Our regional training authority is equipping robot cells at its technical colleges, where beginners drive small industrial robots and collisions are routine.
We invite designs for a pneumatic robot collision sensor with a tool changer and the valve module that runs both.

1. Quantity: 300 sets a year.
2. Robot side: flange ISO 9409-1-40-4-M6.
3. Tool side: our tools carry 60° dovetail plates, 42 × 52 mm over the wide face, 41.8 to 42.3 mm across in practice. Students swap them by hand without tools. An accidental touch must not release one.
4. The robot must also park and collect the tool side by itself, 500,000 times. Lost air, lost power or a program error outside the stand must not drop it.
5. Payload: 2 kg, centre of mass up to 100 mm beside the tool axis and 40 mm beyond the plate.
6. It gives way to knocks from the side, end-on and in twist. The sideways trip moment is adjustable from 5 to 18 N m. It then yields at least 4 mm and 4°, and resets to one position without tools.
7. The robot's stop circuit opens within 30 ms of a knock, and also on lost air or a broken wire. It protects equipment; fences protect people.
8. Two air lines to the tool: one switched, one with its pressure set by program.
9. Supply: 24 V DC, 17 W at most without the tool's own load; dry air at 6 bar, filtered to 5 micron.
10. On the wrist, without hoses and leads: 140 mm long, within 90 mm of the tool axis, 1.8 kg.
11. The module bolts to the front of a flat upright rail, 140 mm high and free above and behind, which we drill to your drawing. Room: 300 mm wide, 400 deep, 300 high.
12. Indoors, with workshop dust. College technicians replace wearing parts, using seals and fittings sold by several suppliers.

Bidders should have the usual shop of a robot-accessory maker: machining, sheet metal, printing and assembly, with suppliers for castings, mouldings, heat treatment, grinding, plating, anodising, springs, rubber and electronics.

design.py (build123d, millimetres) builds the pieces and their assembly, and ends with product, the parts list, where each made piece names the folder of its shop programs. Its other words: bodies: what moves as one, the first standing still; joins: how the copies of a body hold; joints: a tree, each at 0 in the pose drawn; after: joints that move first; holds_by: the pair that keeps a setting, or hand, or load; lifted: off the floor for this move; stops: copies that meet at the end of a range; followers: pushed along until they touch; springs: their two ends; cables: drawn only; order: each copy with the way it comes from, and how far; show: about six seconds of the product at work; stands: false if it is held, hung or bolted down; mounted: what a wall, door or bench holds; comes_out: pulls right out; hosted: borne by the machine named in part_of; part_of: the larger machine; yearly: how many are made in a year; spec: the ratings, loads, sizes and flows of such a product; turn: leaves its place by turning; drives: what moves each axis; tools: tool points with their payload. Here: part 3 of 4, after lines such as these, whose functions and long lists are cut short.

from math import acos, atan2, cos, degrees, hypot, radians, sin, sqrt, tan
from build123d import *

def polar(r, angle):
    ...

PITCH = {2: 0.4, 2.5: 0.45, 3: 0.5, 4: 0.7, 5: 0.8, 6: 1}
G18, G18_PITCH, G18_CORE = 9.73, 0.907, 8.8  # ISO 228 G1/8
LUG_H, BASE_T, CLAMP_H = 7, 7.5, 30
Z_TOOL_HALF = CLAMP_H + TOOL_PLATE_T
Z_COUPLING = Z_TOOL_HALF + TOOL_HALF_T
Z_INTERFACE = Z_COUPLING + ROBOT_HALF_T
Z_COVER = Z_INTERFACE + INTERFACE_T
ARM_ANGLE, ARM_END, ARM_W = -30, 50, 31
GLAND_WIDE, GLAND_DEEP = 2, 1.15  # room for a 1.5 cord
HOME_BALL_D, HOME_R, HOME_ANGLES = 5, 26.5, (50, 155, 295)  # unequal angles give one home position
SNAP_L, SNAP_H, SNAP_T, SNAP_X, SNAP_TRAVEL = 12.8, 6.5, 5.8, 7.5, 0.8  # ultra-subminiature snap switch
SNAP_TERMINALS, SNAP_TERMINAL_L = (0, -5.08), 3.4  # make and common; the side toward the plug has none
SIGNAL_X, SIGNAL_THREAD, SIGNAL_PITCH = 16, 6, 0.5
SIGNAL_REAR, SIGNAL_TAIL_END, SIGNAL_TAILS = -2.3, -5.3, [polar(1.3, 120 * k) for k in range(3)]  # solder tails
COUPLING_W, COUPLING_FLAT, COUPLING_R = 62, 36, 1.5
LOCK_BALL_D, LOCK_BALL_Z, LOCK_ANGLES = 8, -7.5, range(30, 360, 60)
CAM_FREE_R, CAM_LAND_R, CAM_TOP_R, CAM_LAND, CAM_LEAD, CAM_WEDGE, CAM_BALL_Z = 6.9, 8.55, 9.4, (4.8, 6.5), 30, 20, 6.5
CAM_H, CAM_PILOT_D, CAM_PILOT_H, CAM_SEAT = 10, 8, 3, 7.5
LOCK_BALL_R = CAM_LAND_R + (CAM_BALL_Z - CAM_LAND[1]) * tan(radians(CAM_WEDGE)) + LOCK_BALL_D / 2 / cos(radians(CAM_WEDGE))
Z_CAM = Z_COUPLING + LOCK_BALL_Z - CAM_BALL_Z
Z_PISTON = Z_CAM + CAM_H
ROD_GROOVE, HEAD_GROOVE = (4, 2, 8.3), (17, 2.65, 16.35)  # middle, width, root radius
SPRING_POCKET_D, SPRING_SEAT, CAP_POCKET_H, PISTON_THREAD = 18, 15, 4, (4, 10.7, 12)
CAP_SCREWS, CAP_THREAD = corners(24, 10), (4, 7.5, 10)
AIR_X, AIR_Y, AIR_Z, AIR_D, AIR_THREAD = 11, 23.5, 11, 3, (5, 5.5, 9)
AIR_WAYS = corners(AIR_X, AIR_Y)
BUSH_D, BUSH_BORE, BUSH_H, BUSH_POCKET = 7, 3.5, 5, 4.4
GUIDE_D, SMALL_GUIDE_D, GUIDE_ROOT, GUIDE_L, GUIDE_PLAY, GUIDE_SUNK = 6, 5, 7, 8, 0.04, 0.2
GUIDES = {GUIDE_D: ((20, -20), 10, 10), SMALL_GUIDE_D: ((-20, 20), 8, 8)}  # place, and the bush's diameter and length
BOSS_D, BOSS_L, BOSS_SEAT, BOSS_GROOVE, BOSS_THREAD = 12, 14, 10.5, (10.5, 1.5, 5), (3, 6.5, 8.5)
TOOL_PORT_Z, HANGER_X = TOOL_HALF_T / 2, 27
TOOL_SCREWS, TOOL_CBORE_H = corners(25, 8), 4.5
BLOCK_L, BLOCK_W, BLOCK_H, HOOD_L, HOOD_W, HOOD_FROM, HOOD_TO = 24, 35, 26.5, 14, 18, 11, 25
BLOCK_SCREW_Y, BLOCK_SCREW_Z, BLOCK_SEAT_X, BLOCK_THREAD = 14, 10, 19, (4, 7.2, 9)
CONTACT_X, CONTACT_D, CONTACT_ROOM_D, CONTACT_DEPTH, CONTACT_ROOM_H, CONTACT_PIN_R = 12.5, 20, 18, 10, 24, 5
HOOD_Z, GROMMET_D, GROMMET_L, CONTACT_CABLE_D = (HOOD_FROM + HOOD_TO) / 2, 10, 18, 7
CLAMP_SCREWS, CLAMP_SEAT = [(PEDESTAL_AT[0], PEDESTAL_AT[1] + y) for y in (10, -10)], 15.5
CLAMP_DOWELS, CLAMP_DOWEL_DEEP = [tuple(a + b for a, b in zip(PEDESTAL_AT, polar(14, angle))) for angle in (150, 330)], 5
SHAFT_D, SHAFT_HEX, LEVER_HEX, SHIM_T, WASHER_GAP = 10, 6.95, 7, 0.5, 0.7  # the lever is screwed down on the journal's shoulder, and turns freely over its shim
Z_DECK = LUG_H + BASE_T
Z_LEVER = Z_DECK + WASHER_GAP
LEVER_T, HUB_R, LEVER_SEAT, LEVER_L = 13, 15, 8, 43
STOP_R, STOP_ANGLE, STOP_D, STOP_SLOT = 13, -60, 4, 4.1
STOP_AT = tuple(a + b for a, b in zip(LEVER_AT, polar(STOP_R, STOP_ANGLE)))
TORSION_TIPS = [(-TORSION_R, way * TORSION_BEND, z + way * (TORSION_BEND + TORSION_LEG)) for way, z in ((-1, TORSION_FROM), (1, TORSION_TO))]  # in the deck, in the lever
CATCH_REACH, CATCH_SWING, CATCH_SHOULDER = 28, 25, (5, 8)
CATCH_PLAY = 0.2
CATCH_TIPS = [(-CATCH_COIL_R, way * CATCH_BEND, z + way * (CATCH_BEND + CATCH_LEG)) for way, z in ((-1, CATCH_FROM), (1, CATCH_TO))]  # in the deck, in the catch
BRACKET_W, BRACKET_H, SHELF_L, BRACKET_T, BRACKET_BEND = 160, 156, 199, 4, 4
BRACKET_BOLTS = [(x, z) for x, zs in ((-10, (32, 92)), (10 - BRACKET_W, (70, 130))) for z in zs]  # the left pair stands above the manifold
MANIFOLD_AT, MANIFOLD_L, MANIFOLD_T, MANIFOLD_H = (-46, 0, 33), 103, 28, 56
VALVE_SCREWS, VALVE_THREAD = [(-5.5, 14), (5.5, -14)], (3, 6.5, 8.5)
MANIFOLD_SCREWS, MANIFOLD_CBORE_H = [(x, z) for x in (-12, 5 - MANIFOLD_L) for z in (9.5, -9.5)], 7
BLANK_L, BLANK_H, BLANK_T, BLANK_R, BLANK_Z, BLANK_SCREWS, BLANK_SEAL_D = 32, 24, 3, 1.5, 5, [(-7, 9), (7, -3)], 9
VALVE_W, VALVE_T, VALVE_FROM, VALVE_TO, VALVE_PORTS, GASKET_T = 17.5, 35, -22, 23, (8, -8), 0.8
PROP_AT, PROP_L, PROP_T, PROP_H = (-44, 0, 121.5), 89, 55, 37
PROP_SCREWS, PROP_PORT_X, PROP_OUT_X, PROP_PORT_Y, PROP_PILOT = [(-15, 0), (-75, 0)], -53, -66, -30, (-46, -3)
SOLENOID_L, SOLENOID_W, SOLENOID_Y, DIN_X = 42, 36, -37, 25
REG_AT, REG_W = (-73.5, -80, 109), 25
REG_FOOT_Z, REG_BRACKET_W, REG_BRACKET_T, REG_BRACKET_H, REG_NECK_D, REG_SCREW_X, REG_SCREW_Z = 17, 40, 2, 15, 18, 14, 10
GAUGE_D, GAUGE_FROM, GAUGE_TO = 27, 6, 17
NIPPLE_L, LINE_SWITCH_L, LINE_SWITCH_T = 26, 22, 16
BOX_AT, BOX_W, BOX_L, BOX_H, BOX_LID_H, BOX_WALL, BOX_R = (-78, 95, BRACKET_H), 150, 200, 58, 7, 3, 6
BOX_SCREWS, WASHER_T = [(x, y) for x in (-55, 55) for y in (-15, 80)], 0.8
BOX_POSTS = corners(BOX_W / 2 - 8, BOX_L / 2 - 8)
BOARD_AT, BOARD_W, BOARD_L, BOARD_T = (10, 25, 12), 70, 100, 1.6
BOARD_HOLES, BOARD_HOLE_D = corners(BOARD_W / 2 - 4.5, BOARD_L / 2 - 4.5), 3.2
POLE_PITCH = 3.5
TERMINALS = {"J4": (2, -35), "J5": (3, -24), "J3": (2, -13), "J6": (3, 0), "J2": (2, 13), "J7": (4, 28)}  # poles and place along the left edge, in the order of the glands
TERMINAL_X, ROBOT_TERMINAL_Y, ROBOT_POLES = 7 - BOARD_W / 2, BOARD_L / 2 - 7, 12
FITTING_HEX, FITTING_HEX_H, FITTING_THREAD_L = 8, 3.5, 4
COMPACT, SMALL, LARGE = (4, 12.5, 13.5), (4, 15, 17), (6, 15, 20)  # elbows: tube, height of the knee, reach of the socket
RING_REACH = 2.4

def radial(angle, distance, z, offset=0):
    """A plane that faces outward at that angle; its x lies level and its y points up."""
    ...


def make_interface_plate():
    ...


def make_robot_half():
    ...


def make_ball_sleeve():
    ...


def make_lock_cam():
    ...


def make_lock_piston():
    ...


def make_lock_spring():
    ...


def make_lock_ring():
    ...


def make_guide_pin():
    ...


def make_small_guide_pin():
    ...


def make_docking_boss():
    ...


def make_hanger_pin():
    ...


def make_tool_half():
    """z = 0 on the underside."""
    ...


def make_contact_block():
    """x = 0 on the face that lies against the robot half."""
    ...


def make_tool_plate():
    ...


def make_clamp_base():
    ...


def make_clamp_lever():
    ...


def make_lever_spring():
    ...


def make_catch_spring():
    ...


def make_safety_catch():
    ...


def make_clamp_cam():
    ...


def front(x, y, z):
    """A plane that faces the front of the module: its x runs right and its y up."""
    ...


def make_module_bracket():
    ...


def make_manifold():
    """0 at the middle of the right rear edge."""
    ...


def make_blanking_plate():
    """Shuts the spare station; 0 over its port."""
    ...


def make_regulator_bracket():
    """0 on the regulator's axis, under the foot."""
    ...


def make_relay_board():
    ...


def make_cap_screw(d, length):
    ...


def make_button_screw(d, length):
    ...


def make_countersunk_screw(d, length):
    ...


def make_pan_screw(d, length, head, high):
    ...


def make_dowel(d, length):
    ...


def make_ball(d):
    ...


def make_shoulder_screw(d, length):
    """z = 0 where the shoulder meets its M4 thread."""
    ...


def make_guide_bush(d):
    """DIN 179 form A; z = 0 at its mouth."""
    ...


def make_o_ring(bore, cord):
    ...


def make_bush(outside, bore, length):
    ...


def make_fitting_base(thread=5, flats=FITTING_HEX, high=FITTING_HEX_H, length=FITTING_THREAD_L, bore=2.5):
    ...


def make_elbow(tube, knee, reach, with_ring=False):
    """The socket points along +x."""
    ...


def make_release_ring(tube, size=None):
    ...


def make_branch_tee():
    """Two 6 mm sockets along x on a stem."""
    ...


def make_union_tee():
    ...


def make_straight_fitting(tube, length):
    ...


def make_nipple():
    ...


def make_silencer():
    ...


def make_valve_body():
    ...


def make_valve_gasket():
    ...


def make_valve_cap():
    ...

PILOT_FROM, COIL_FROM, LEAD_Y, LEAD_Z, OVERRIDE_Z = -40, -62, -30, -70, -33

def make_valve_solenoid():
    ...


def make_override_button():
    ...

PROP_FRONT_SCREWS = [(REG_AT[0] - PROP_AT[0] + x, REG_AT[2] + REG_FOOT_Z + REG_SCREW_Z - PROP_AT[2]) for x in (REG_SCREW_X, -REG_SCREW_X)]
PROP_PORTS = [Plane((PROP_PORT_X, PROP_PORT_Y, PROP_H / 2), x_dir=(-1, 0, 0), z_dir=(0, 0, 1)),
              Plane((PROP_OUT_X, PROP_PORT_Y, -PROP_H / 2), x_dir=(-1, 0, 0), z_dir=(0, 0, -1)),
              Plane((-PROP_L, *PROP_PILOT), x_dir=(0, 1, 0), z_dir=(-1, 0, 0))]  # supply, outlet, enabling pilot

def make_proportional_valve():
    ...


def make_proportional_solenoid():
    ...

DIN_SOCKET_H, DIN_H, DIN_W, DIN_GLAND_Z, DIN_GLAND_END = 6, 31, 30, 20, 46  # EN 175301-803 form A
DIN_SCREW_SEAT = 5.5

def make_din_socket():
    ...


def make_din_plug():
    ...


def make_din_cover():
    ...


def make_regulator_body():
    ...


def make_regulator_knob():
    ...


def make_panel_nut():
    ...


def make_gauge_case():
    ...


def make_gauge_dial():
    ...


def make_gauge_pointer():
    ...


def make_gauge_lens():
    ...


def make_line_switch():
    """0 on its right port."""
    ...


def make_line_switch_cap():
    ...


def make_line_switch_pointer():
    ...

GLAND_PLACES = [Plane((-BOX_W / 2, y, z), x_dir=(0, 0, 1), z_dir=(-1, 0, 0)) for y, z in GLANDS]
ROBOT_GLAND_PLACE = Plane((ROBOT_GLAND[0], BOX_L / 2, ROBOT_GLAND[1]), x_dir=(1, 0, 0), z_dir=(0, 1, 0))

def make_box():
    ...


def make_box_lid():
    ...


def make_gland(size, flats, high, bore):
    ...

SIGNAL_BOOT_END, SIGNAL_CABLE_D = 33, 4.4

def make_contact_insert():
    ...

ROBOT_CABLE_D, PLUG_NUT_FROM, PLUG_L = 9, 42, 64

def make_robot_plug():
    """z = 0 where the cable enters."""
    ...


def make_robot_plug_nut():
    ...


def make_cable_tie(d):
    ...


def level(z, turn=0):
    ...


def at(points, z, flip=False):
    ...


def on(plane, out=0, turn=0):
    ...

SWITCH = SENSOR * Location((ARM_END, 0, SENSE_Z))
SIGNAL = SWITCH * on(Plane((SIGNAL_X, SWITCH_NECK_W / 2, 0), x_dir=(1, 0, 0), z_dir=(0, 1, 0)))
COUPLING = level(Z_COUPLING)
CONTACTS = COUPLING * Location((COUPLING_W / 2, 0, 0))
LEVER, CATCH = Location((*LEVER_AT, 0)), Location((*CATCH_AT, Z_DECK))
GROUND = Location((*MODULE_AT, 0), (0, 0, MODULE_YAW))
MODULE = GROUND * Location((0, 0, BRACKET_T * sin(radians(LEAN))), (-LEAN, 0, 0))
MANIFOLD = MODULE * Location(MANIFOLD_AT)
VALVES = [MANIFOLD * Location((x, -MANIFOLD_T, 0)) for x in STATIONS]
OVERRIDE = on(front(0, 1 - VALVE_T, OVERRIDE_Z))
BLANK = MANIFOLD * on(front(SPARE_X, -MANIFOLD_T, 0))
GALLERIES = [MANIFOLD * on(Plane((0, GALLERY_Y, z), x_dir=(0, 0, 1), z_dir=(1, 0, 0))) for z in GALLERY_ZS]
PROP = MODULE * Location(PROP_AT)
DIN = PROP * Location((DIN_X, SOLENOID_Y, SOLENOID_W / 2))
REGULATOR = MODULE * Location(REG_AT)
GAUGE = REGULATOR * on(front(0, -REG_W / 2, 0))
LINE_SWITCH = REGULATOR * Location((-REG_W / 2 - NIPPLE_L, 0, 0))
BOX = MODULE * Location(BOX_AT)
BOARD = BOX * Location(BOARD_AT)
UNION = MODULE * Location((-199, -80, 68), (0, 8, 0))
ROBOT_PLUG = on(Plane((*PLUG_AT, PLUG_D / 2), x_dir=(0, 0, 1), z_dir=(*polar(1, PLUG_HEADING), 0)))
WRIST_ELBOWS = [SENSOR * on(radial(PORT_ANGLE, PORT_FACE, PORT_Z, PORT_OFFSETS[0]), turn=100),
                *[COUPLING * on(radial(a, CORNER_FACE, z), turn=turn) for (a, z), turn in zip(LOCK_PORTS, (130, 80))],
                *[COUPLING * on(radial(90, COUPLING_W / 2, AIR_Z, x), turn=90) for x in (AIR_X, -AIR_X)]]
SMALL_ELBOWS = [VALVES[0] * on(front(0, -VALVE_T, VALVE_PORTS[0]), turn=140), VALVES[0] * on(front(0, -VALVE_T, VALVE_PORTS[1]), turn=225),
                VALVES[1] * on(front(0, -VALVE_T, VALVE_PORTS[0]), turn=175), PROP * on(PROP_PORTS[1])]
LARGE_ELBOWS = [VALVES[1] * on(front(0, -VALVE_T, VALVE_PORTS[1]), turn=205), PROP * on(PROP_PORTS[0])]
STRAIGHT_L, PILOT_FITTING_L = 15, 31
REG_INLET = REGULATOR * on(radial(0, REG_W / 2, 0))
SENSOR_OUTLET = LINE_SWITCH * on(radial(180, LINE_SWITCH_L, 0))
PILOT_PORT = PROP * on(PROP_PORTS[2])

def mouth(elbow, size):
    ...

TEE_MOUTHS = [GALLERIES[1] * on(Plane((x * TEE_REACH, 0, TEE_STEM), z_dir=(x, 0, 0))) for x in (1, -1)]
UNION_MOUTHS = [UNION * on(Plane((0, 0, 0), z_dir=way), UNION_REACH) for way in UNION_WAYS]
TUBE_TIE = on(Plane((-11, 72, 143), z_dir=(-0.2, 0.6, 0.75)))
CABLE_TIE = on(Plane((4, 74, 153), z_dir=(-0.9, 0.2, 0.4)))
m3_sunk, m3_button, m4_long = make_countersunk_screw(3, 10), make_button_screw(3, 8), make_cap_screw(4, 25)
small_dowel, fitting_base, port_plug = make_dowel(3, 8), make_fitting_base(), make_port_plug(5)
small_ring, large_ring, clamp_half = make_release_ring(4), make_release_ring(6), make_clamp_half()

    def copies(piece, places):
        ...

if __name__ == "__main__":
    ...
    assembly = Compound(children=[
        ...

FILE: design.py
        level(Z_INTERFACE) * make_interface_plate(),  # Interface plate-1
        *copies(make_countersunk_screw(4, 12), at(CAP_SCREWS, Z_COVER)),  # Interface screw
        level(Z_INTERFACE - GLAND_DEEP / 2) * make_o_ring(36.5, 1.5),  # Cap O-ring-1
        COUPLING * make_robot_half(),  # Robot half-1
        COUPLING * make_ball_sleeve(),  # Ball sleeve-1
        *copies(make_ball(LOCK_BALL_D), at([polar(LOCK_BALL_R, a) for a in LOCK_ANGLES], Z_COUPLING + LOCK_BALL_Z)),  # Lock ball
        level(Z_PISTON) * make_lock_piston(),  # Lock piston-1
        level(Z_PISTON + ROD_GROOVE[0]) * make_o_ring(16.5, 1.5),  # Rod O-ring-1
        level(Z_PISTON + HEAD_GROOVE[0]) * make_o_ring(32.5, 2),  # Piston O-ring-1
        level(Z_CAM) * make_lock_cam(),  # Lock cam-1
        *copies(make_cap_screw(4, 12), at([(0, 0)], Z_CAM + CAM_SEAT, True)),  # Cam screw
        level(Z_PISTON + SPRING_SEAT) * make_lock_spring(),  # Lock spring-1
        COUPLING * Location(GUIDES[GUIDE_D][0]) * make_guide_pin(),  # Guide pin-1
        COUPLING * Location(GUIDES[SMALL_GUIDE_D][0]) * make_small_guide_pin(),  # Small guide pin-1
        *copies(make_bush(BUSH_D + 0.2, BUSH_BORE, BUSH_H), at(AIR_WAYS, Z_COUPLING + BUSH_POCKET - BUSH_H)),  # Port bush
        *copies(make_docking_boss(), [COUPLING * on(radial(a, COUPLING_W / 2, AIR_Z)) for a in (90, 270)]),  # Docking boss
        *copies(make_cap_screw(3, 16), [COUPLING * on(radial(a, COUPLING_W / 2, AIR_Z), BOSS_SEAT) for a in (90, 270)]),  # Boss screw
        *copies(port_plug, [COUPLING * on(radial(270, COUPLING_W / 2, AIR_Z, x), turn=30) for x in (AIR_X, -AIR_X)]),  # Brass plug
        *copies(fitting_base, WRIST_ELBOWS),  # Wrist elbow base
        *copies(make_elbow(*COMPACT, True), WRIST_ELBOWS),  # Wrist elbow
        CONTACTS * make_contact_block(),  # Contact block-1
        *copies(m4_long, [CONTACTS * on(radial(0, BLOCK_SEAT_X, BLOCK_SCREW_Z, y)) for y in (BLOCK_SCREW_Y, -BLOCK_SCREW_Y)]),  # Block screw
        CONTACTS * Location((CONTACT_X, 0, 0)) * make_contact_insert(),  # Contact insert-1
        CONTACTS * on(radial(0, BLOCK_L + HOOD_L - GROMMET_L, HOOD_Z)) * make_bush(GROMMET_D + 0.3, CONTACT_CABLE_D, GROMMET_L),  # Cable grommet-1
        level(Z_TOOL_HALF) * make_tool_half(),  # Tool half-1
        COUPLING * make_lock_ring(),  # Lock ring-1
        COUPLING * Location((*GUIDES[GUIDE_D][0], -GUIDE_SUNK)) * make_guide_bush(GUIDE_D),  # Guide bush-1
        COUPLING * Location((*GUIDES[SMALL_GUIDE_D][0], -GUIDE_SUNK)) * make_guide_bush(SMALL_GUIDE_D),  # Small guide bush-1
        *copies(make_hanger_pin(), [on(radial(a, COUPLING_W / 2, Z_TOOL_HALF + TOOL_PORT_Z, x)) for a in (90, 270) for x in (HANGER_X, -HANGER_X)]),  # Hanger pin
        *copies(port_plug, [on(radial(a, COUPLING_W / 2, Z_TOOL_HALF + TOOL_PORT_Z, x)) for a in (90, 270) for x in (AIR_X, -AIR_X)]),  # Tool port plug
        *copies(make_cap_screw(4, 16), at(TOOL_SCREWS, Z_COUPLING - TOOL_CBORE_H)),  # Tool half screw
        level(CLAMP_H) * make_tool_plate(),  # Tool plate-1
        level(0) * make_clamp_base(),  # Clamp base-1
        *copies(make_cap_screw(5, 20), at(CLAMP_SCREWS, CLAMP_SEAT, True)),  # Clamp base screw
        *copies(make_dowel(4, 10), at(CLAMP_DOWELS, CLAMP_H - CLAMP_DOWEL_DEEP)),  # Clamp dowel
        Location((*STOP_AT, LUG_H + 0.5)) * make_dowel(STOP_D, 16),  # Stop pin-1
        LEVER * make_clamp_cam(),  # Clamp cam-1
        LEVER * level(Z_DECK) * make_bush(16, SHAFT_D + 0.1, SHIM_T),  # Lever shim-1
        LEVER * level(Z_DECK) * make_lever_spring(),  # Lever spring-1
        LEVER * level(Z_LEVER) * make_clamp_lever(),  # Clamp lever-1
        LEVER * level(Z_LEVER + LEVER_SEAT) * make_button_screw(5, 8),  # Lever screw-1
        CATCH * make_catch_spring(),  # Catch spring-1
        CATCH * level(CATCH_PLAY) * make_safety_catch(),  # Safety catch-1
        CATCH * make_shoulder_screw(*CATCH_SHOULDER),  # Catch screw-1
        MODULE * make_module_bracket(),  # Module bracket-1
        *copies(make_button_screw(5, 10), [MODULE * on(front(x, 0, z)) for x, z in BRACKET_BOLTS]),  # Bracket screw
        MANIFOLD * make_manifold(),  # Manifold-1
        *copies(m4_long, [MANIFOLD * on(front(x, MANIFOLD_CBORE_H - MANIFOLD_T, z)) for x, z in MANIFOLD_SCREWS]),  # Manifold screw
        *copies(make_silencer(), GALLERIES[::2]),  # Silencer
        GALLERIES[1] * make_fitting_base(G18, 13, 5, 6, 4),  # Supply tee base-1
        GALLERIES[1] * make_branch_tee(),  # Supply tee-1
        *copies(large_ring, TEE_MOUTHS),  # Supply tee ring
        BLANK * level(GLAND_DEEP / 2) * make_o_ring(6, 1.5),  # Blanking O-ring-1
        BLANK * make_blanking_plate(),  # Blanking plate-1
        *copies(m3_button, [BLANK * p for p in at(BLANK_SCREWS, BLANK_T)]),  # Blanking screw
        VALVES[0] * make_valve_body(),  # Lock valve body-1
        VALVES[0] * make_valve_gasket(),  # Lock valve gasket-1
        VALVES[0] * make_valve_cap(),  # Lock valve cap-1
        VALVES[0] * make_valve_solenoid(),  # Lock valve solenoid-1
        VALVES[1] * make_valve_body(),  # Twin valve body-1
        VALVES[1] * make_valve_gasket(),  # Twin valve gasket-1
        VALVES[1] * make_valve_cap(),  # Twin valve cap-1
        VALVES[1] * make_valve_solenoid(),  # Twin valve solenoid-1
        VALVES[1] * OVERRIDE * make_override_button(),  # Twin valve button-1
        *copies(make_cap_screw(3, 35), [v * on(front(x, 5.5 - VALVE_T, z)) for v in VALVES for x, z in VALVE_SCREWS]),  # Valve screw
        *copies(fitting_base, SMALL_ELBOWS),  # Small elbow base
        *copies(make_elbow(*SMALL), SMALL_ELBOWS),  # Small elbow
        *copies(small_ring, [mouth(e, SMALL) for e in SMALL_ELBOWS]),  # Small elbow ring
        *copies(fitting_base, LARGE_ELBOWS),  # Large elbow base
        *copies(make_elbow(*LARGE), LARGE_ELBOWS),  # Large elbow
        *copies(large_ring, [mouth(e, LARGE) for e in LARGE_ELBOWS]),  # Large elbow ring
        PROP * make_proportional_valve(),  # Proportional valve-1
        PROP * Location((0, SOLENOID_Y, 0)) * make_proportional_solenoid(),  # Proportional solenoid-1
        DIN * make_din_socket(),  # Solenoid socket-1
        DIN * level(DIN_SOCKET_H) * make_din_plug(),  # Solenoid plug-1
        DIN * level(DIN_SOCKET_H + DIN_H) * make_din_cover(),  # Solenoid plug cover-1
        DIN * level(DIN_SOCKET_H + DIN_H + DIN_SCREW_SEAT) * make_pan_screw(3, DIN_SCREW_SEAT, 5.6, 2.4),  # Solenoid plug screw-1

        *copies(make_countersunk_screw(4, 10), [PROP * on(Plane((x, BRACKET_T, z), z_dir=(0, 1, 0))) for x, z in PROP_SCREWS]),  # Proportional valve screw
        PILOT_PORT * make_straight_fitting(4, PILOT_FITTING_L),  # Pilot fitting-1
        PILOT_PORT * level(PILOT_FITTING_L) * make_release_ring(4, 6),  # Pilot fitting ring-1
        REGULATOR * level(REG_FOOT_Z) * make_regulator_bracket(),  # Regulator bracket-1
        *copies(m3_button, [PROP * on(front(x, -PROP_T - REG_BRACKET_T, z)) for x, z in PROP_FRONT_SCREWS]),  # Regulator bracket screw
        REGULATOR * make_regulator_body(),  # Regulator body-1
        REGULATOR * make_regulator_knob(),  # Regulator knob-1
        REGULATOR * level(REG_FOOT_Z + REG_BRACKET_T) * make_panel_nut(),  # Panel nut-1
        REG_INLET * make_straight_fitting(6, STRAIGHT_L),  # Inlet fitting-1
        REG_INLET * level(STRAIGHT_L) * large_ring,  # Inlet fitting ring-1
        GAUGE * make_gauge_case(),  # Gauge case-1
        GAUGE * level(GAUGE_TO - 4) * make_gauge_dial(),  # Gauge dial-1
        GAUGE * level(GAUGE_TO - 3) * make_gauge_pointer(),  # Gauge pointer-1
        GAUGE * level(GAUGE_TO - 1) * make_gauge_lens(),  # Gauge lens-1
        REGULATOR * on(radial(180, REG_W / 2, 0)) * make_nipple(),  # Nipple-1
        LINE_SWITCH * make_line_switch(),  # Line switch-1
        LINE_SWITCH * make_line_switch_cap(),  # Line switch cap-1
        LINE_SWITCH * make_line_switch_pointer(),  # Line switch pointer-1
        SENSOR_OUTLET * make_straight_fitting(4, STRAIGHT_L),  # Outlet fitting-1
        SENSOR_OUTLET * level(STRAIGHT_L) * make_release_ring(4, 6),  # Outlet fitting ring-1
        UNION * make_union_tee(),  # Union tee-1
        *copies(make_release_ring(4, 6), UNION_MOUTHS),  # Union tee ring
        BOX * make_box(),  # Control box-1
        *copies(make_bush(9, 4.3, WASHER_T), [BOX * p for p in at(BOX_SCREWS, BOX_WALL)]),  # Box washer
        *copies(make_button_screw(4, 8), [BOX * p for p in at(BOX_SCREWS, BOX_WALL + WASHER_T)]),  # Box screw
        *copies(make_gland(12, 15, 22, 7.2), [BOX * on(p) for p in GLAND_PLACES]),  # Cable gland
        BOX * on(ROBOT_GLAND_PLACE) * make_gland(16, 19, 25, 9.2),  # Robot cable gland-1
        BOARD * make_relay_board(),  # Relay board-1
        *copies(make_pan_screw(2.9, 9.5, 5.5, 2.4), [BOARD * p for p in at(BOARD_HOLES, BOARD_T)]),  # Board screw
        BOX * level(BOX_H) * make_box_lid(),  # Box lid-1
        *copies(make_pan_screw(3.5, 13, 6.7, 2.9), [BOX * p for p in at(BOX_POSTS, BOX_H + BOX_LID_H - 3.5)]),  # Box lid screw
        ROBOT_PLUG * make_robot_plug(),  # Robot plug-1
        ROBOT_PLUG * make_robot_plug_nut(),  # Robot plug nut-1
        TUBE_TIE * make_cable_tie(10.2),  # Tube tie-1
        CABLE_TIE * make_cable_tie(10.8),  # Cable tie-1
    ])


# ================================================================ hoses and cables
WRIST, STILL = "housing", "frame"


def spot(place, *xyz):
    return (place * Location(xyz or (0, 0, 0))).position


def facing(place, axis=(0, 0, 1)):
    return spot(place, *axis) - place.position


def via(place, *points, body=STILL):
    return [(body, spot(place, *p), None) for p in points]


def leaves(place, body=STILL):
    """A hose or cable starts here, along the place's z."""
    return [(body, place.position, facing(place))]


def enters(place, body=STILL):
    return [(body, place.position, -facing(place))]


def through(tie, x, y):
    return [(STILL, spot(tie, x, y, 0), facing(tie))]


def along(spine, t):
    """The point t knots along a smooth line through the spine's knots."""
    knots = [spot(GROUND, *p) for p in spine]
    knots = [knots[0] * 2 - knots[1], *knots, knots[-1] * 2 - knots[-2]]
    k = min(max(int(t), 0), len(spine) - 2)
    (a, b, c, d), u = knots[k:k + 4], t - k
    return b + ((c - a) * u + (a * 2 - b * 5 + c * 4 - d) * u ** 2 + (b * 3 - a - c * 3 + d) * u ** 3) * 0.5


def coil(spine, radius, start, stop, shift=0):
    """A right-handed coil with one turn from knot to knot; shift moves it along, for the second tube of a twin."""
    def point(t):
        ahead = (along(spine, t + 0.01) - along(spine, t - 0.01)).normalized()
        side = ahead.cross(Vector(0, 0, 1)).normalized()
        x, y = polar(radius, 360 * t)
        return along(spine, t) + side * x + ahead.cross(side) * y + ahead * shift
    steps = round((stop - start) * 6)
    return [(STILL, point(t), point(t + 0.002) - point(t - 0.002)) for t in (start + (stop - start) * k / steps for k in range(steps + 1))]


def inside(spine, lift):
    """A cable that runs through the middle of a coil."""
    return [(STILL, spot(GROUND, x, y, z + lift), None) for x, y, z in spine[1:]]


def cable(d, finish, *stretches):
    points = [p for stretch in stretches for p in stretch]
    ways = [way or (p - points[k - 1][1]).normalized() + (points[k + 1][1] - p).normalized() for k, (_, p, way) in enumerate(points)]
    return {"d": d, "finish": finish, "through": [[body, [round(v, 2) for v in p], [round(v, 3) for v in way.normalized()]] for (body, p, _), way in zip(points, ways)]}


WORLD = Location()
COIL_R, TWIN, TUBE = 14, 4.2, "black plastic"
CORE_COLOURS = ["brown plastic", "blue plastic", "black plastic", "white plastic"]
# middle lines of the coils, from the wrist to the module, measured on the floor from the bracket's corner
LOCK_COIL = [(236, 18, 151), (227, 40, 140), (212, 67, 125), (195, 97, 110), (178, 133, 92), (161, 169, 76), (141, 204, 62), (120, 229, 52), (96, 243, 46), (71, 246, 42),
             (47, 239, 38), (27, 224, 32), (12, 204, 25), (-6, 184, 20), (-30, 168, 18), (-58, 158, 18), (-88, 150, 18), (-118, 142, 18), (-147, 130, 18), (-173, 112, 18),
             (-194, 89, 18), (-211, 63, 18), (-222, 36, 18), (-225, 12, 18), (-221, -8, 18), (-213, -24, 18), (-204, -38, 18), (-197, -51, 18), (-191, -64, 18)]
TOOL_COIL = [(238, 56, 108), (228, 94, 82), (210, 119, 59), (190, 131, 42), (168, 134, 29), (142, 133, 21), (115, 128, 17), (89, 122, 17), (65, 117, 17), (42, 111, 17),
             (19, 105, 17), (-4, 99, 17), (-30, 92, 17), (-57, 85, 17), (-84, 79, 17), (-111, 73, 17), (-138, 66, 17), (-162, 57, 17), (-180, 45, 17), (-190, 31, 17),
             (-193, 18, 17), (-193, 6, 17)]
SENSOR_COIL = [(226, 84, 114), (235, 132, 82), (231, 182, 60), (205, 216, 46), (173, 232, 34), (143, 235, 23), (116, 224, 18), (89, 209, 17), (65, 192, 17), (42, 177, 17),
               (18, 162, 17), (-7, 147, 17), (-34, 133, 17), (-63, 122, 17), (-93, 114, 17), (-123, 107, 17)]


def socket(place, depth=9):
    """The end of a tube, pushed into its fitting, and the fitting's mouth."""
    return place * level(-depth), place * level(RING_REACH + 1)


def piped_from(place, body=STILL):
    return [p for end in socket(place) for p in leaves(end, body)]


def piped_to(place):
    return [p for end in socket(place)[::-1] for p in enters(end)]


def into_box(gland, high=22):
    return enters(BOX * on(gland, high + 1)) + enters(BOX * on(gland, -10))


def cores(gland, poles):
    """The cores of a cable, from its gland to the poles of its terminal."""
    return [cable(1, colour, leaves(BOX * on(gland, -10) * Location((*polar(0.9, 360 * k / len(poles)), 0), (180, 0, 0))), enters(pole))
            for k, (pole, colour) in enumerate(zip(poles, CORE_COLOURS * 3))]


def poles(count, x, y, way):
    return [BOARD * on(Plane((x + way[1] * step, y + way[0] * step, BOARD_T + 2.5), z_dir=way)) for step in ((k - (count - 1) / 2) * POLE_PITCH for k in range(count))]


GLAND_OF = dict(zip(TERMINALS, GLAND_PLACES))
SENSOR_MOUTH, LOCK_MOUTH, UNLOCK_MOUTH, *TOOL_MOUTHS = [mouth(e, COMPACT) for e in WRIST_ELBOWS]
SMALL_MOUTHS, LARGE_MOUTHS = [mouth(e, SMALL) for e in SMALL_ELBOWS], [mouth(e, LARGE) for e in LARGE_ELBOWS]
CONTACT_SHEATH = CONTACTS * on(radial(0, CONTACT_X + 4, HOOD_Z))
SNAP_LUGS = [SWITCH * on(Plane((SNAP_X + SNAP_H + SNAP_TERMINAL_L / 2, y, 0), z_dir=(0, 1, 0)), 0.2) for y in SNAP_TERMINALS]
VALVE_LEADS = [v * on(Plane((0, LEAD_Y, LEAD_Z), z_dir=(0, 0, -1))) for v in VALVES]

# Air: 6 bar, dry and filtered to 5 micron by the cell's service unit, enters the tee on the manifold. At rest the lock valve holds the coupling locked,
# and the twin valve feeds the sensor through regulator and line switch; its two coils switch the first tool line on and vent the sensor, each by itself.
# The proportional valve feeds the second tool line
HOSES = [
    # sensor: line switch, single coil, chamber
    cable(4, TUBE, piped_from(SENSOR_MOUTH, WRIST), via(WORLD, (-52, 28, 136), (-48, 60, 146), (-44, 100, 142)), coil(SENSOR_COIL, COIL_R, 0, 14.75),
          via(GROUND, (-150, 116, 36), (-190, 84, 42), (-220, 52, 46), (-248, 35, 50), (-274, 34, 47), (-283, 22, 32), (-268, 10, 23), (-240, 4, 36), (-212, -12, 48)),
          via(MODULE, (-193, -54, 48), (-184, -64, 76), (-173, -76, 101)), piped_to(SENSOR_OUTLET * level(STRAIGHT_L))),
    # lock and unlock: the twin coil that carries the cables
    cable(4, TUBE, piped_from(LOCK_MOUTH, WRIST), via(WORLD, (-8, 60, 114)), through(TUBE_TIE, 2.2, 2.2), coil(LOCK_COIL, COIL_R, 1.75, 27.75),
          via(MODULE, (-207, -78, -8), (-199, -80, 26)), piped_to(UNION_MOUTHS[1])),
    cable(4, TUBE, piped_from(UNLOCK_MOUTH, WRIST), via(WORLD, (24, 44, 106), (6, 59, 126)), through(TUBE_TIE, 2.2, -2.2), coil(LOCK_COIL, COIL_R, 1.75, 27.75, TWIN),
          via(GROUND, (-213, -71, 23), (-214, -80, 8), (-196, -86, 2)), via(MODULE, (-166, -76, -27), (-126, -77, -6)), piped_to(SMALL_MOUTHS[1])),
    # tool air: the other twin coil
    cable(4, TUBE, piped_from(TOOL_MOUTHS[0], WRIST), via(WORLD, (-12, 52, 112)), through(TUBE_TIE, -2.2, 2.2), via(WORLD, (-8, 113, 136)), coil(TOOL_COIL, COIL_R, 0, 20.75),
          via(GROUND, (-225, 2, 34), (-241, -16, 44)), via(MODULE, (-224, -64, 24), (-200, -73, 24), (-172, -76, 32), (-139, -78, 43)), piped_to(SMALL_MOUTHS[2])),
    cable(4, TUBE, piped_from(TOOL_MOUTHS[1], WRIST), via(WORLD, (5, 52, 112)), through(TUBE_TIE, -2.2, -2.2), via(WORLD, (-9, 105, 146)), coil(TOOL_COIL, COIL_R, 0, 20.5, TWIN),
          via(MODULE, (-186, -22, 62), (-172, -24, 82), (-152, -29, 88)), piped_to(SMALL_MOUTHS[3])),
    # on the module
    cable(4, TUBE, piped_from(SMALL_MOUTHS[0]), via(MODULE, (-110, -79, 71), (-134, -80, 79), (-155, -80, 72)), piped_to(UNION_MOUTHS[2])),
    cable(4, TUBE, piped_from(UNION_MOUTHS[0]), via(MODULE, (-192, -72, 110), (-186, -58, 119)), piped_to(PILOT_PORT * level(PILOT_FITTING_L))),
    cable(6, TUBE, piped_from(LARGE_MOUTHS[0]), via(GROUND, (-130, -68, 48), (-138, -96, 25), (-121, -121, 10), (-84, -125, 10), (-42, -102, 24), (-15, -61, 58), (-8, -25, 98),
                                                    (-19, -2, 126)), piped_to(REG_INLET * level(STRAIGHT_L))),
    cable(6, TUBE, piped_from(TEE_MOUTHS[1]), via(GROUND, (-37, -18, 5), (-62, -33, 4), (-96, -40, 4), (-128, -33, 9), (-153, -17, 32)),
          via(MODULE, (-164, -35, 55), (-166, -36, 91), (-161, -31, 122), (-146, -30, 147)), piped_to(LARGE_MOUTHS[1])),
]

# Supply: one 24 V DC rail from the robot's controller, 0.8 A at full load, through the grey cable to J1, a fuse and a series diode on the relay board.
# Trip contact (3 A): yellow cable to J2. Line pressure switch: black cable to J3. The two in series hold the stop relay K1, whose fused make contact
# goes back through J1 into the robot's stop circuit; its break contact goes to a robot input, which shows a welded relay when the sensor is vented.
# Lock valve and twin valve (1 W a coil): the robot's outputs through J1 to J4 and J5, black leads. The unlocking coil returns through J1 and the
# tool stand's switch in the cell, so that no output can drop the tool outside its stand.
# Proportional valve (0.5 A, 0 to 10 V set point): J6, yellow lead. Tool contacts (24 V behind a resettable fuse, and two signals): J7, grey-green cable.
CABLES = [
    cable(SIGNAL_CABLE_D, "#e0c010 plastic", leaves(SIGNAL * level(SIGNAL_BOOT_END), WRIST), via(WORLD, (77, 28, 100), (61, 53, 107), (34, 68, 123)), through(CABLE_TIE, 3.5, 0),
          inside(LOCK_COIL, 5), via(GROUND, (-186, -82, 34), (-189, -82, 58), (-205, -47, 69), (-219, 6, 68), (-223, 44, 63), (-213, 86, 59), (-196, 134, 46), (-196, 190, 46),
                                    (-195, 245, 52)), into_box(GLAND_OF["J2"])),
    cable(CONTACT_CABLE_D, "#8d8f73 plastic", leaves(CONTACT_SHEATH, WRIST), leaves(CONTACTS * on(radial(0, BLOCK_L + HOOD_L + 1, HOOD_Z)), WRIST),
          via(WORLD, (96, 11, 69), (108, 37, 75), (98, 62, 90), (62, 72, 116)), through(CABLE_TIE, -2.2, 0), inside(LOCK_COIL, -2),
          via(GROUND, (-177, -95, 30), (-177, -96, 63), (-203, -52, 79), (-214, 6, 70), (-217, 44, 62), (-210, 90, 52), (-200, 140, 38), (-205, 190, 28), (-202, 228, 28)),
          into_box(GLAND_OF["J7"])),
    cable(ROBOT_CABLE_D, "#8a939c plastic", enters(ROBOT_PLUG * level(10)), enters(ROBOT_PLUG * level(-1)),
          via(GROUND, (229, 109, 9), (257, 143, 5), (283, 190, 5), (281, 231, 5), (249, 265, 5), (199, 284, 5), (124, 297, 5), (62, 295, 5), (18, 308, 10), (-25, 333, 9), (-55, 323, 5)),
          into_box(ROBOT_GLAND_PLACE, 25)),
    cable(4, "#e0c010 plastic", leaves(DIN * on(radial(0, 26, DIN_SOCKET_H + DIN_GLAND_Z))), leaves(DIN * on(radial(0, DIN_GLAND_END, DIN_SOCKET_H + DIN_GLAND_Z))),
          via(MODULE, (44, -26, 158), (33, -8, 146), (-10, -12, 148), (-42, -2, 148), (-70, 30, 146), (-120, 95, 144), (-171, 139, 133), (-194, 143, 154)), into_box(GLAND_OF["J6"])),
    cable(3, TUBE, leaves(LINE_SWITCH * on(Plane((-LINE_SWITCH_L / 2, LINE_SWITCH_T / 2, 18), z_dir=(0, 1, 0)))),
          via(MODULE, (-133, -57, 128), (-158, -48, 132), (-168, -10, 136), (-168, 60, 144), (-180, 115, 164), (-193, 138, 188)), into_box(GLAND_OF["J3"])),
    cable(3, TUBE, leaves(VALVE_LEADS[0]), via(GROUND, (-76, -88, 2), (-80, -119, 3), (-94, -131, 2), (-114, -119, 2), (-147, -103, 2), (-167, -84, 2), (-175, -49, 2), (-176, 20, 3),
                                               (-175, 120, 5), (-184, 185, 29), (-192, 210, 70)), into_box(GLAND_OF["J4"])),
    cable(3, TUBE, leaves(VALVE_LEADS[1]), via(GROUND, (-89, -88, 2), (-87, -115, 5), (-98, -124, 5), (-116, -115, 2), (-145, -99, 2), (-163, -82, 2), (-171, -49, 3), (-173, 20, 2),
                                               (-172, 120, 6), (-180, 175, 24), (-191, 196, 56)), into_box(GLAND_OF["J5"])),
    *[c for name, (count, y) in TERMINALS.items() for c in cores(GLAND_OF[name], poles(count, TERMINAL_X, y, (-1, 0, 0)))],
    *cores(ROBOT_GLAND_PLACE, poles(ROBOT_POLES, 0, ROBOT_TERMINAL_Y, (0, 1, 0))),
    # from the cable's sheath to the tails of the spring contacts
    *[cable(1, colour, enters(CONTACT_SHEATH * Location((*polar(1.5, angle - 90), 0)), WRIST), enters(CONTACTS * Location((CONTACT_X, 0, CONTACT_DEPTH + 2)) * Location(polar(CONTACT_PIN_R, angle)), WRIST))
      for angle, colour in zip(range(45, 360, 90), CORE_COLOURS)],
    # from the signal plug to the snap switch's make and common terminals
    cable(0.8, "brown plastic", enters(SIGNAL * Location((*SIGNAL_TAILS[2], SIGNAL_TAIL_END)), WRIST), enters(SNAP_LUGS[0], WRIST)),
    cable(0.8, "blue plastic", enters(SIGNAL * Location((*SIGNAL_TAILS[0], SIGNAL_TAIL_END)), WRIST), via(SWITCH, (SIGNAL_X + 1.3, 0, 1.4), body=WRIST), enters(SNAP_LUGS[1], WRIST)),
]


# ================================================================ the product
def each(name, count):
    return [f"{name}-{k + 1}" for k in range(count)]


def put(names, way=None, travel=30, **more):
    names = [n if n[0] == "@" or n[-1].isdigit() else n + "-1" for n in ([names] if isinstance(names, str) else names)]
    way = facing(way) if isinstance(way, Location) else way
    return {"put": names, **({"from": [round(v, 5) for v in way], "travel": travel} if way else {}), **more}


def made(folder, material, finish=None):
    return {"folder": folder, "material": material, **({"finish": finish} if finish else {})}


def bought(name, finish=None, material=None, grams=None, *threads):
    given = {"bought": name, "finish": finish, "material": material, "grams": grams, "threads": list(threads)}
    return {key: value for key, value in given.items() if value}


def thread(male, d, pitch, plane, start, end):
    return {"male": male, "d": d, "pitch": pitch, "from": list(plane.origin + plane.z_dir * start), "to": list(plane.origin + plane.z_dir * end)}


def m5_port(plane):
    return thread(False, 5, PITCH[5], plane, 0, -5.5)


M5_STUD, G18_STUD = thread(True, 5, PITCH[5], Plane.XY, 0, -FITTING_THREAD_L), thread(True, G18, G18_PITCH, Plane.XY, 0, -6)
AL6061, AL7075, STAINLESS, CASE_STEEL = "aluminium 6061-T6", "aluminium 7075-T6", "stainless steel 303", "case-hardening steel 16MnCr5"
HARD_GREY, BLACK, BLUE_RING, DARK_PLASTIC = "#524b43 anodised aluminium", "#1b1c20 anodised aluminium", "#1f62d0 plastic", "#1a1a1c plastic"
WHITE_ELBOW, SMALL_ELBOW, LARGE_ELBOW = "push-in elbow M5 x 4, white", "push-in elbow M5 x 4", "push-in elbow M5 x 6"
VALVE_UNITS = {"Lock valve": "5/2 solenoid valve M5 without manual override, 24 V 1 W", "Twin valve": "2 x 3/2 solenoid valve M5, one open and one shut at rest, 24 V 2 W"}
VALVE_PARTS = {"body": ("#a9a99c paint", "aluminium A380", 55, *[m5_port(front(0, -VALVE_T, z)) for z in VALVE_PORTS]), "gasket": ("black rubber", "rubber NBR", 0.6),
               "cap": (DARK_PLASTIC, "PBT-GF30", 2), "solenoid": (DARK_PLASTIC, "PBT-GF30", 35)}
PROPORTIONAL = "proportional pressure valve 0-0.6 MPa, 24 V 12 W, with EN 175301-803 plug"
REGULATOR_UNIT, GAUGE_UNIT, LINE_UNIT = "pressure regulator M5, 0.05-0.7 MPa", "pressure gauge 27 mm, 0-1 MPa", "adjustable pressure switch M5, 0.1-0.6 MPa, 24 V 50 mA"
SNAP_UNIT, SOCKET_UNIT, PLUG_UNIT = "snap switch, ultra-subminiature, make contact, 3 A 42 V DC", "M8 cable socket, 3 poles, 3 A", "round cable plug M23, 12 poles, 5 A"
TEE_UNIT, UNION_UNIT = "push-in branch tee G1/8 x 6", "push-in union tee 4"
PILOT_UNIT, INLET_UNIT, OUTLET_UNIT = "long push-in fitting M5 x 4", "push-in fitting M5 x 6", "push-in fitting M5 x 4"

ABOVE, BELOW, BACK, FRONT = (0, 0, 1), (0, 0, -1), (0, 1, 0), (0, -1, 0)
M_RIGHT, M_FRONT, M_UP = (facing(MODULE, axis) for axis in ((1, 0, 0), (0, -1, 0), (0, 0, 1)))
ARM = Vector(*polar(1, ARM_ANGLE))
BALLS = each("Lock ball", len(LOCK_ANGLES))
BALL_TRAVEL = round(LOCK_BALL_R - LOCK_BALL_D / 2 - CAM_FREE_R, 2)
GUIDE_PINS, GUIDE_BUSHES = ["Guide pin-1", "Small guide pin-1"], ["Guide bush-1", "Small guide bush-1"]
SPRING_TIPS = [spot(LEVER * level(Z_DECK), *tip) for tip in TORSION_TIPS]
CATCH_SPRING_ENDS = [spot(CATCH, *tip) for tip in CATCH_TIPS]
PISTON_PARTS = ["Lock piston-1", "Rod O-ring-1", "Piston O-ring-1", "Lock cam-1", "Cam screw-1"]

product = {
    "name": "Pneumatic robot collision sensor with tool changer and valve module",
    "yearly": 300,
    "pieces": {
        "Robot adapter": made("adapter", AL7075, "#5d5a58 anodised aluminium"),
        "Clamp half": made("clamp_half", "alloy steel 42CrMo4", "blackened steel"),
        "Foam collar": made("collar", "foam", "black foam"),
        "Stem": made("stem", AL7075, HARD_GREY),
        "Disc": made("disc", "tool steel O1", "steel"),
        "Reset spring": made("reset_spring", "spring steel"),
        "Spring plunger": made("plunger", "brass C360"),
        "Housing": made("housing", AL7075, HARD_GREY),
        "Cover": made("cover", AL6061, HARD_GREY),
        "Switch housing": made("switch_housing", AL6061, "#484644 anodised aluminium"),
        "Switch lid": made("switch_lid", AL6061, "#484644 anodised aluminium"),
        "Sensing piston": made("sensing_piston", "brass C360"),
        "Interface plate": made("interface_plate", AL6061, BLACK),
        "Robot half": made("robot_half", AL7075, "#6f6c48 anodised aluminium"),
        "Ball sleeve": made("ball_sleeve", CASE_STEEL, "steel"),
        "Lock piston": made("lock_piston", AL6061, HARD_GREY),
        "Lock cam": made("lock_cam", CASE_STEEL, "steel"),
        "Lock spring": made("lock_spring", "spring steel"),
        "Guide pin": made("guide_pin", CASE_STEEL, "steel"),
        "Small guide pin": made("small_guide_pin", CASE_STEEL, "steel"),
        "Docking boss": made("docking_boss", STAINLESS),
        "Contact block": made("contact_block", AL6061, "#77706a anodised aluminium"),
        "Tool half": made("tool_half", AL7075, "#74403c anodised aluminium"),
        "Lock ring": made("lock_ring", CASE_STEEL, "steel"),
        "Hanger pin": made("hanger_pin", "free-cutting steel 11SMnPb30", "blackened steel"),
        "Tool plate": made("tool_plate", AL6061, "#303336 anodised aluminium"),
        "Clamp base": made("clamp_base", AL6061, BLACK),
        "Clamp lever": made("clamp_lever", AL6061, BLACK),
        "Clamp cam": made("clamp_cam", STAINLESS),
        "Lever spring": made("lever_spring", "spring steel"),
        "Safety catch": made("safety_catch", AL6061, BLACK),
        "Catch spring": made("catch_spring", "spring steel"),
        "Module bracket": made("module_bracket", "mild steel S235", "black paint"),
        "Manifold": made("manifold", AL6061, "#a9a99c anodised aluminium"),
        "Blanking plate": made("blanking_plate", AL6061, BLACK),
        "Regulator bracket": made("regulator_bracket", "steel DC01", "black paint"),
        "Relay board": made("relay_board", "FR4"),
        "Flange screw": {**bought("ISO7380 M6x10", "zinc steel"), "hosted": True},
        "Bracket screw": {**bought("ISO7380 M5x10", "zinc steel"), "hosted": True},
        **{name: bought(size) for size, names in {
            "ISO2338 4x10": ["Clamp dowel"], "ISO2338 3x8": ["Cover dowel"],
            "ISO4762 M2.5x12": ["Clamp screw"], "ISO4762 M2.5x8": ["Switch housing screw"], "ISO4762 M3x16": ["Boss screw"], "ISO4762 M3x35": ["Valve screw"],
            "ISO4762 M4x12": ["Cam screw"], "ISO4762 M4x16": ["Tool half screw"], "ISO4762 M4x25": ["Block screw", "Manifold screw"], "ISO4762 M5x20": ["Clamp base screw"],
            "ISO10642 M2x5": ["Switch lid screw"], "ISO10642 M3x10": ["Disc screw", "Cover screw"], "ISO10642 M4x12": ["Interface screw"],
            "ISO7380 M3x8": ["Blanking screw", "Regulator bracket screw"], "ISO10642 M4x10": ["Proportional valve screw"], "ISO7380 M4x8": ["Box screw"], "ISO7089 M4": ["Box washer"], "ISO7380 M5x8": ["Lever screw"],
            "ISO7045 M2x8": ["Snap switch screw"], "ISO4026 M3x6": ["Setting screw"], "ISO4026 M4x4": ["Test plug"],
            "TAPPING 2.9x9.5": ["Board screw"], "TAPPING 3.5x13": ["Box lid screw"], "BALL 5": ["Home ball"], "BALL 8": ["Lock ball"],
            "ORING 30x1.5": ["Stem O-ring"], "ORING 63.5x1.5": ["Cover O-ring"], "ORING 6.5x1": ["Switch O-ring"], "ORING 36.5x1.5": ["Cap O-ring"],
            "ORING 16.5x1.5": ["Rod O-ring"], "ORING 32.5x2": ["Piston O-ring"], "ORING 6x1.5": ["Blanking O-ring"],
            "GLAND M12": ["Cable gland"], "GLAND M16": ["Robot cable gland"]}.items() for name in names},
        **{name: bought(f"hardened dowel pin ISO 8734 {size}", "steel", "bearing steel 100Cr6", grams)
           for name, size, grams in [("Adapter dowel", "4 m6 x 10", 1), ("Disc dowel", "3 m6 x 8", 0.4), ("Stop pin", "4 m6 x 16", 1.6)]},
        "Mounting screw": bought("ISO4762 M3x20", "blackened steel"),
        "Guide bush": bought("hardened press-fit bush DIN 179 A 6 x 10 x 10", "steel", "bearing steel 100Cr6", 3.8),
        "Small guide bush": bought("hardened press-fit bush DIN 179 A 5 x 8 x 8", "steel", "bearing steel 100Cr6", 1.9),
        "Lever shim": bought("shim ring DIN 988 10 x 16 x 0.5", "steel", "spring steel", 0.5),
        "Catch screw": bought("shoulder screw 5 x 8, M4 x 5", "blackened steel", "alloy steel 42CrMo4", 3.1, thread(True, 4, PITCH[4], Plane.XY, 0, -5)),
        "Spare port plug": bought("low blanking plug M5 with seal", "brass", "brass", 1.5, M5_STUD),
        "Brass plug": bought("blanking plug M5 with seal, brass", "brass", "brass", 3, M5_STUD),
        "Tool port plug": bought("blanking plug M5 with seal, nickel", "nickel", "brass", 3, M5_STUD),
        "Port bush": bought("rubber port bush 3.5 x 7 x 5", "black rubber", "rubber NBR", 0.2),
        "Cable grommet": bought("rubber cable sleeve 7 x 10 x 18", "black rubber", "rubber NBR", 0.9),
        "Contact insert": bought("spring contact insert 20 mm, 4 poles, 3 A", "#3c3c42 plastic", "PBT-GF30", 4),
        "Snap switch": bought(SNAP_UNIT, DARK_PLASTIC, "PBT-GF30", 0.5),
        "Snap switch button": bought(SNAP_UNIT, "red plastic", "PBT-GF30", 0.02),
        "Signal plug": bought("M8 panel plug, 3 poles, 3 A", "nickel", "brass", 3, thread(True, SIGNAL_THREAD, SIGNAL_PITCH, Plane.XY, 0, SIGNAL_REAR), thread(True, 8, 1, Plane.XY, 2, 9)),
        "Signal socket nut": bought(SOCKET_UNIT, "nickel", "brass", 3, thread(False, 8, 1, Plane.XY, 3, 9)),
        "Signal socket boot": bought(SOCKET_UNIT, "#e0c010 plastic", "PVC", 2),
        "Wrist elbow base": bought(WHITE_ELBOW, "nickel", "brass", 1.8, M5_STUD),
        "Wrist elbow": bought(WHITE_ELBOW, "#e4e7e0 plastic", "PBT-GF30", 2),
        "Small elbow base": bought(SMALL_ELBOW, "nickel", "brass", 1.8, M5_STUD),
        "Small elbow": bought(SMALL_ELBOW, DARK_PLASTIC, "PBT-GF30", 2),
        "Small elbow ring": bought(SMALL_ELBOW, BLUE_RING, "acetal (POM)", 0.2),
        "Large elbow base": bought(LARGE_ELBOW, "brass", "brass", 1.8, M5_STUD),
        "Large elbow": bought(LARGE_ELBOW, DARK_PLASTIC, "PBT-GF30", 3),
        "Large elbow ring": bought(LARGE_ELBOW, BLUE_RING, "acetal (POM)", 0.2),
        "Supply tee base": bought(TEE_UNIT, "brass", "brass", 8, G18_STUD),
        "Supply tee": bought(TEE_UNIT, DARK_PLASTIC, "PBT-GF30", 5),
        "Supply tee ring": bought(TEE_UNIT, BLUE_RING, "acetal (POM)", 0.2),
        "Union tee": bought(UNION_UNIT, DARK_PLASTIC, "PBT-GF30", 8),
        "Union tee ring": bought(UNION_UNIT, BLUE_RING, "acetal (POM)", 0.2),
        "Pilot fitting": bought(PILOT_UNIT, "brass", "brass", 10, M5_STUD),
        "Pilot fitting ring": bought(PILOT_UNIT, BLUE_RING, "acetal (POM)", 0.2),
        "Inlet fitting": bought(INLET_UNIT, "brass", "brass", 7, M5_STUD),
        "Inlet fitting ring": bought(INLET_UNIT, "#e4e7e0 plastic", "acetal (POM)", 0.2),
        "Outlet fitting": bought(OUTLET_UNIT, "brass", "brass", 5, M5_STUD),
        "Outlet fitting ring": bought(OUTLET_UNIT, BLUE_RING, "acetal (POM)", 0.2),
        "Nipple": bought("long double nipple M5", "nickel", "brass", 9, M5_STUD, thread(True, 5, PITCH[5], Plane.XY, NIPPLE_L, NIPPLE_L + FITTING_THREAD_L)),
        "Silencer": bought("flat silencer G1/8", "nickel", "brass", 8, G18_STUD),
        **{f"{valve} {part}": bought(unit, *made_of) for valve, unit in VALVE_UNITS.items() for part, made_of in VALVE_PARTS.items()},
        "Twin valve button": bought(VALVE_UNITS["Twin valve"], "#c8401e plastic", "acetal (POM)", 0.1),
        "Proportional valve": bought(PROPORTIONAL, "#14366e paint", "aluminium A380", 380, *map(m5_port, PROP_PORTS),
                                     *[thread(False, 4, PITCH[4], front(x, 0, z), 0, 8) for x, z in PROP_SCREWS],
                                     *[thread(False, 3, PITCH[3], front(x, -PROP_T, z), 0, -8) for x, z in PROP_FRONT_SCREWS]),
        "Proportional solenoid": bought(PROPORTIONAL, "zinc steel", "steel", 360),
        "Solenoid socket": bought(PROPORTIONAL, "#4a4a50 plastic", "PA6-GF30", 5),
        "Solenoid plug": bought(PROPORTIONAL, "#a8a8a8 plastic", "PA6-GF30", 25),
        "Solenoid plug cover": bought(PROPORTIONAL, "clear", "PC", 5),
        "Solenoid plug screw": bought(PROPORTIONAL, "zinc steel", "steel", 0.7),
        "Regulator body": bought(REGULATOR_UNIT, "#b4b2a8 paint", "zinc", 50, *[m5_port(radial(a, REG_W / 2, 0)) for a in (0, 180, 270)]),
        "Regulator knob": bought(REGULATOR_UNIT, "#28282a plastic", "acetal (POM)", 12, thread(True, REG_NECK_D, 1, Plane.XY, REG_FOOT_Z, 25)),
        "Panel nut": bought("panel nut M18x1", "#28282a plastic", "acetal (POM)", 1.5, thread(False, REG_NECK_D, 1, Plane.XY, 0, 4.5)),
        "Gauge case": bought(GAUGE_UNIT, "nickel", "brass", 16, M5_STUD),
        "Gauge dial": bought(GAUGE_UNIT, "white paint", "aluminium", 1),
        "Gauge pointer": bought(GAUGE_UNIT, "black paint", "aluminium", 0.05),
        "Gauge lens": bought(GAUGE_UNIT, "clear", "PC", 0.6),
        "Line switch": bought(LINE_UNIT, "#a9a99c paint", "zinc", 45, m5_port(radial(0, 0, 0)), m5_port(radial(180, LINE_SWITCH_L, 0))),
        "Line switch cap": bought(LINE_UNIT, DARK_PLASTIC, "PBT-GF30", 5),
        "Line switch pointer": bought(LINE_UNIT, "red plastic", "acetal (POM)", 0.05),
        "Control box": bought("enclosure 200 x 150 x 65 with knockouts, base", "#bcbfc3 plastic", "ABS", 330,
                              *[thread(False, 12, 1.5, p, 0, -7) for p in GLAND_PLACES], thread(False, 16, 1.5, ROBOT_GLAND_PLACE, 0, -7)),
        "Box lid": bought("enclosure 200 x 150 x 65, lid with seal", "#c6c9cc plastic", "ABS", 105),
        "Robot plug": bought(PLUG_UNIT, "#202024 plastic", "PA6-GF30", 25),
        "Robot plug nut": bought(PLUG_UNIT, "nickel", "brass", 25),
        "Tube tie": bought("cable tie 3.6 x 100", "#d8d8d8 plastic", "PA6", 0.3),
        "Cable tie": bought("cable tie 3.6 x 140", "#e8e8e4 plastic", "PA6", 0.3),
    },
    "bodies": {
        STILL: ["Robot adapter-1", "Stem-1", "Disc-1", "Module bracket-1"],
        "plunger": ["Spring plunger-1"],
        WRIST: ["Housing-1", *each("Home ball", 3), *each("Test plug", 2), "Spare port plug-1", "Cover O-ring-1", "Cover-1", *each("Cover screw", 6), *each("Cover dowel", 2),
                *each("Mounting screw", 6), "Switch O-ring-1", "Switch housing-1", *each("Switch housing screw", 2), "Snap switch-1", *each("Snap switch screw", 2),
                "Switch lid-1", "Switch lid screw-1", "Signal plug-1", "Signal socket nut-1", "Signal socket boot-1", "Interface plate-1", *each("Interface screw", 4),
                "Cap O-ring-1", "Robot half-1", "Ball sleeve-1", "Lock spring-1", *GUIDE_PINS, *each("Port bush", 4), *each("Docking boss", 2), *each("Boss screw", 2),
                *each("Brass plug", 2), *each("Wrist elbow base", 5), *each("Wrist elbow", 5), "Contact block-1", *each("Block screw", 2), "Contact insert-1", "Cable grommet-1"],
        "sensing piston": ["Sensing piston-1", "Setting screw-1", "Snap switch button-1"],
        "lock piston": PISTON_PARTS,
        **{f"ball {k + 1}": [ball] for k, ball in enumerate(BALLS)},
        "tool": ["Tool half-1", "Lock ring-1", *GUIDE_BUSHES, *each("Hanger pin", 4), *each("Tool port plug", 4), *each("Tool half screw", 4), "Tool plate-1", "Clamp base-1",
                 *each("Clamp base screw", 2), *each("Clamp dowel", 2), "Stop pin-1", "Lever shim-1", "Lever spring-1", "Catch spring-1", "Catch screw-1"],
        "lever": ["Clamp lever-1", "Clamp cam-1", "Lever screw-1"],
        "catch": ["Safety catch-1"],
    },
    "joins": [
        *[[half, flange, "clamp"] for half in each("Clamp half", 2) for flange in ("Stem-1", "Robot adapter-1")],
        ["Contact insert-1", "Contact block-1", "glue"],
        *[[ball, "Housing-1", "glue"] for ball in each("Home ball", len(HOME_ANGLES))],
        # retaining compound
        *[[pin, seat, "glue"] for pins, seat in [(each("Disc dowel", 2), "Disc-1"), (each("Hanger pin", 4), "Tool half-1")] for pin in pins],
        # medium thread locker, which also seals the plugs and the setting screw; the wrist's other screws get it too
        *[[screw, seat, "glue"] for screws, seat in [
            (["Setting screw-1"], "Sensing piston-1"), (each("Test plug", 2), "Housing-1"), (each("Disc screw", 4), "Stem-1"), (["Cam screw-1"], "Lock piston-1"),
            (["Lever screw-1"], "Clamp cam-1"), (["Catch screw-1"], "Clamp base-1")] for screw in screws],
        *[[pin, seat, "press"] for pins, seat in [
            (["Adapter dowel-1"], "Robot adapter-1"), (each("Disc dowel", 2), "Stem-1"), (each("Cover dowel", 2), "Cover-1"),
            (["Ball sleeve-1", *GUIDE_PINS, *each("Port bush", 4)], "Robot half-1"), (["Cable grommet-1"], "Contact block-1"),
            (["Lock ring-1", *GUIDE_BUSHES], "Tool half-1"), (["Stop pin-1", *each("Clamp dowel", 2)], "Clamp base-1")] for pin in pins],
    ],
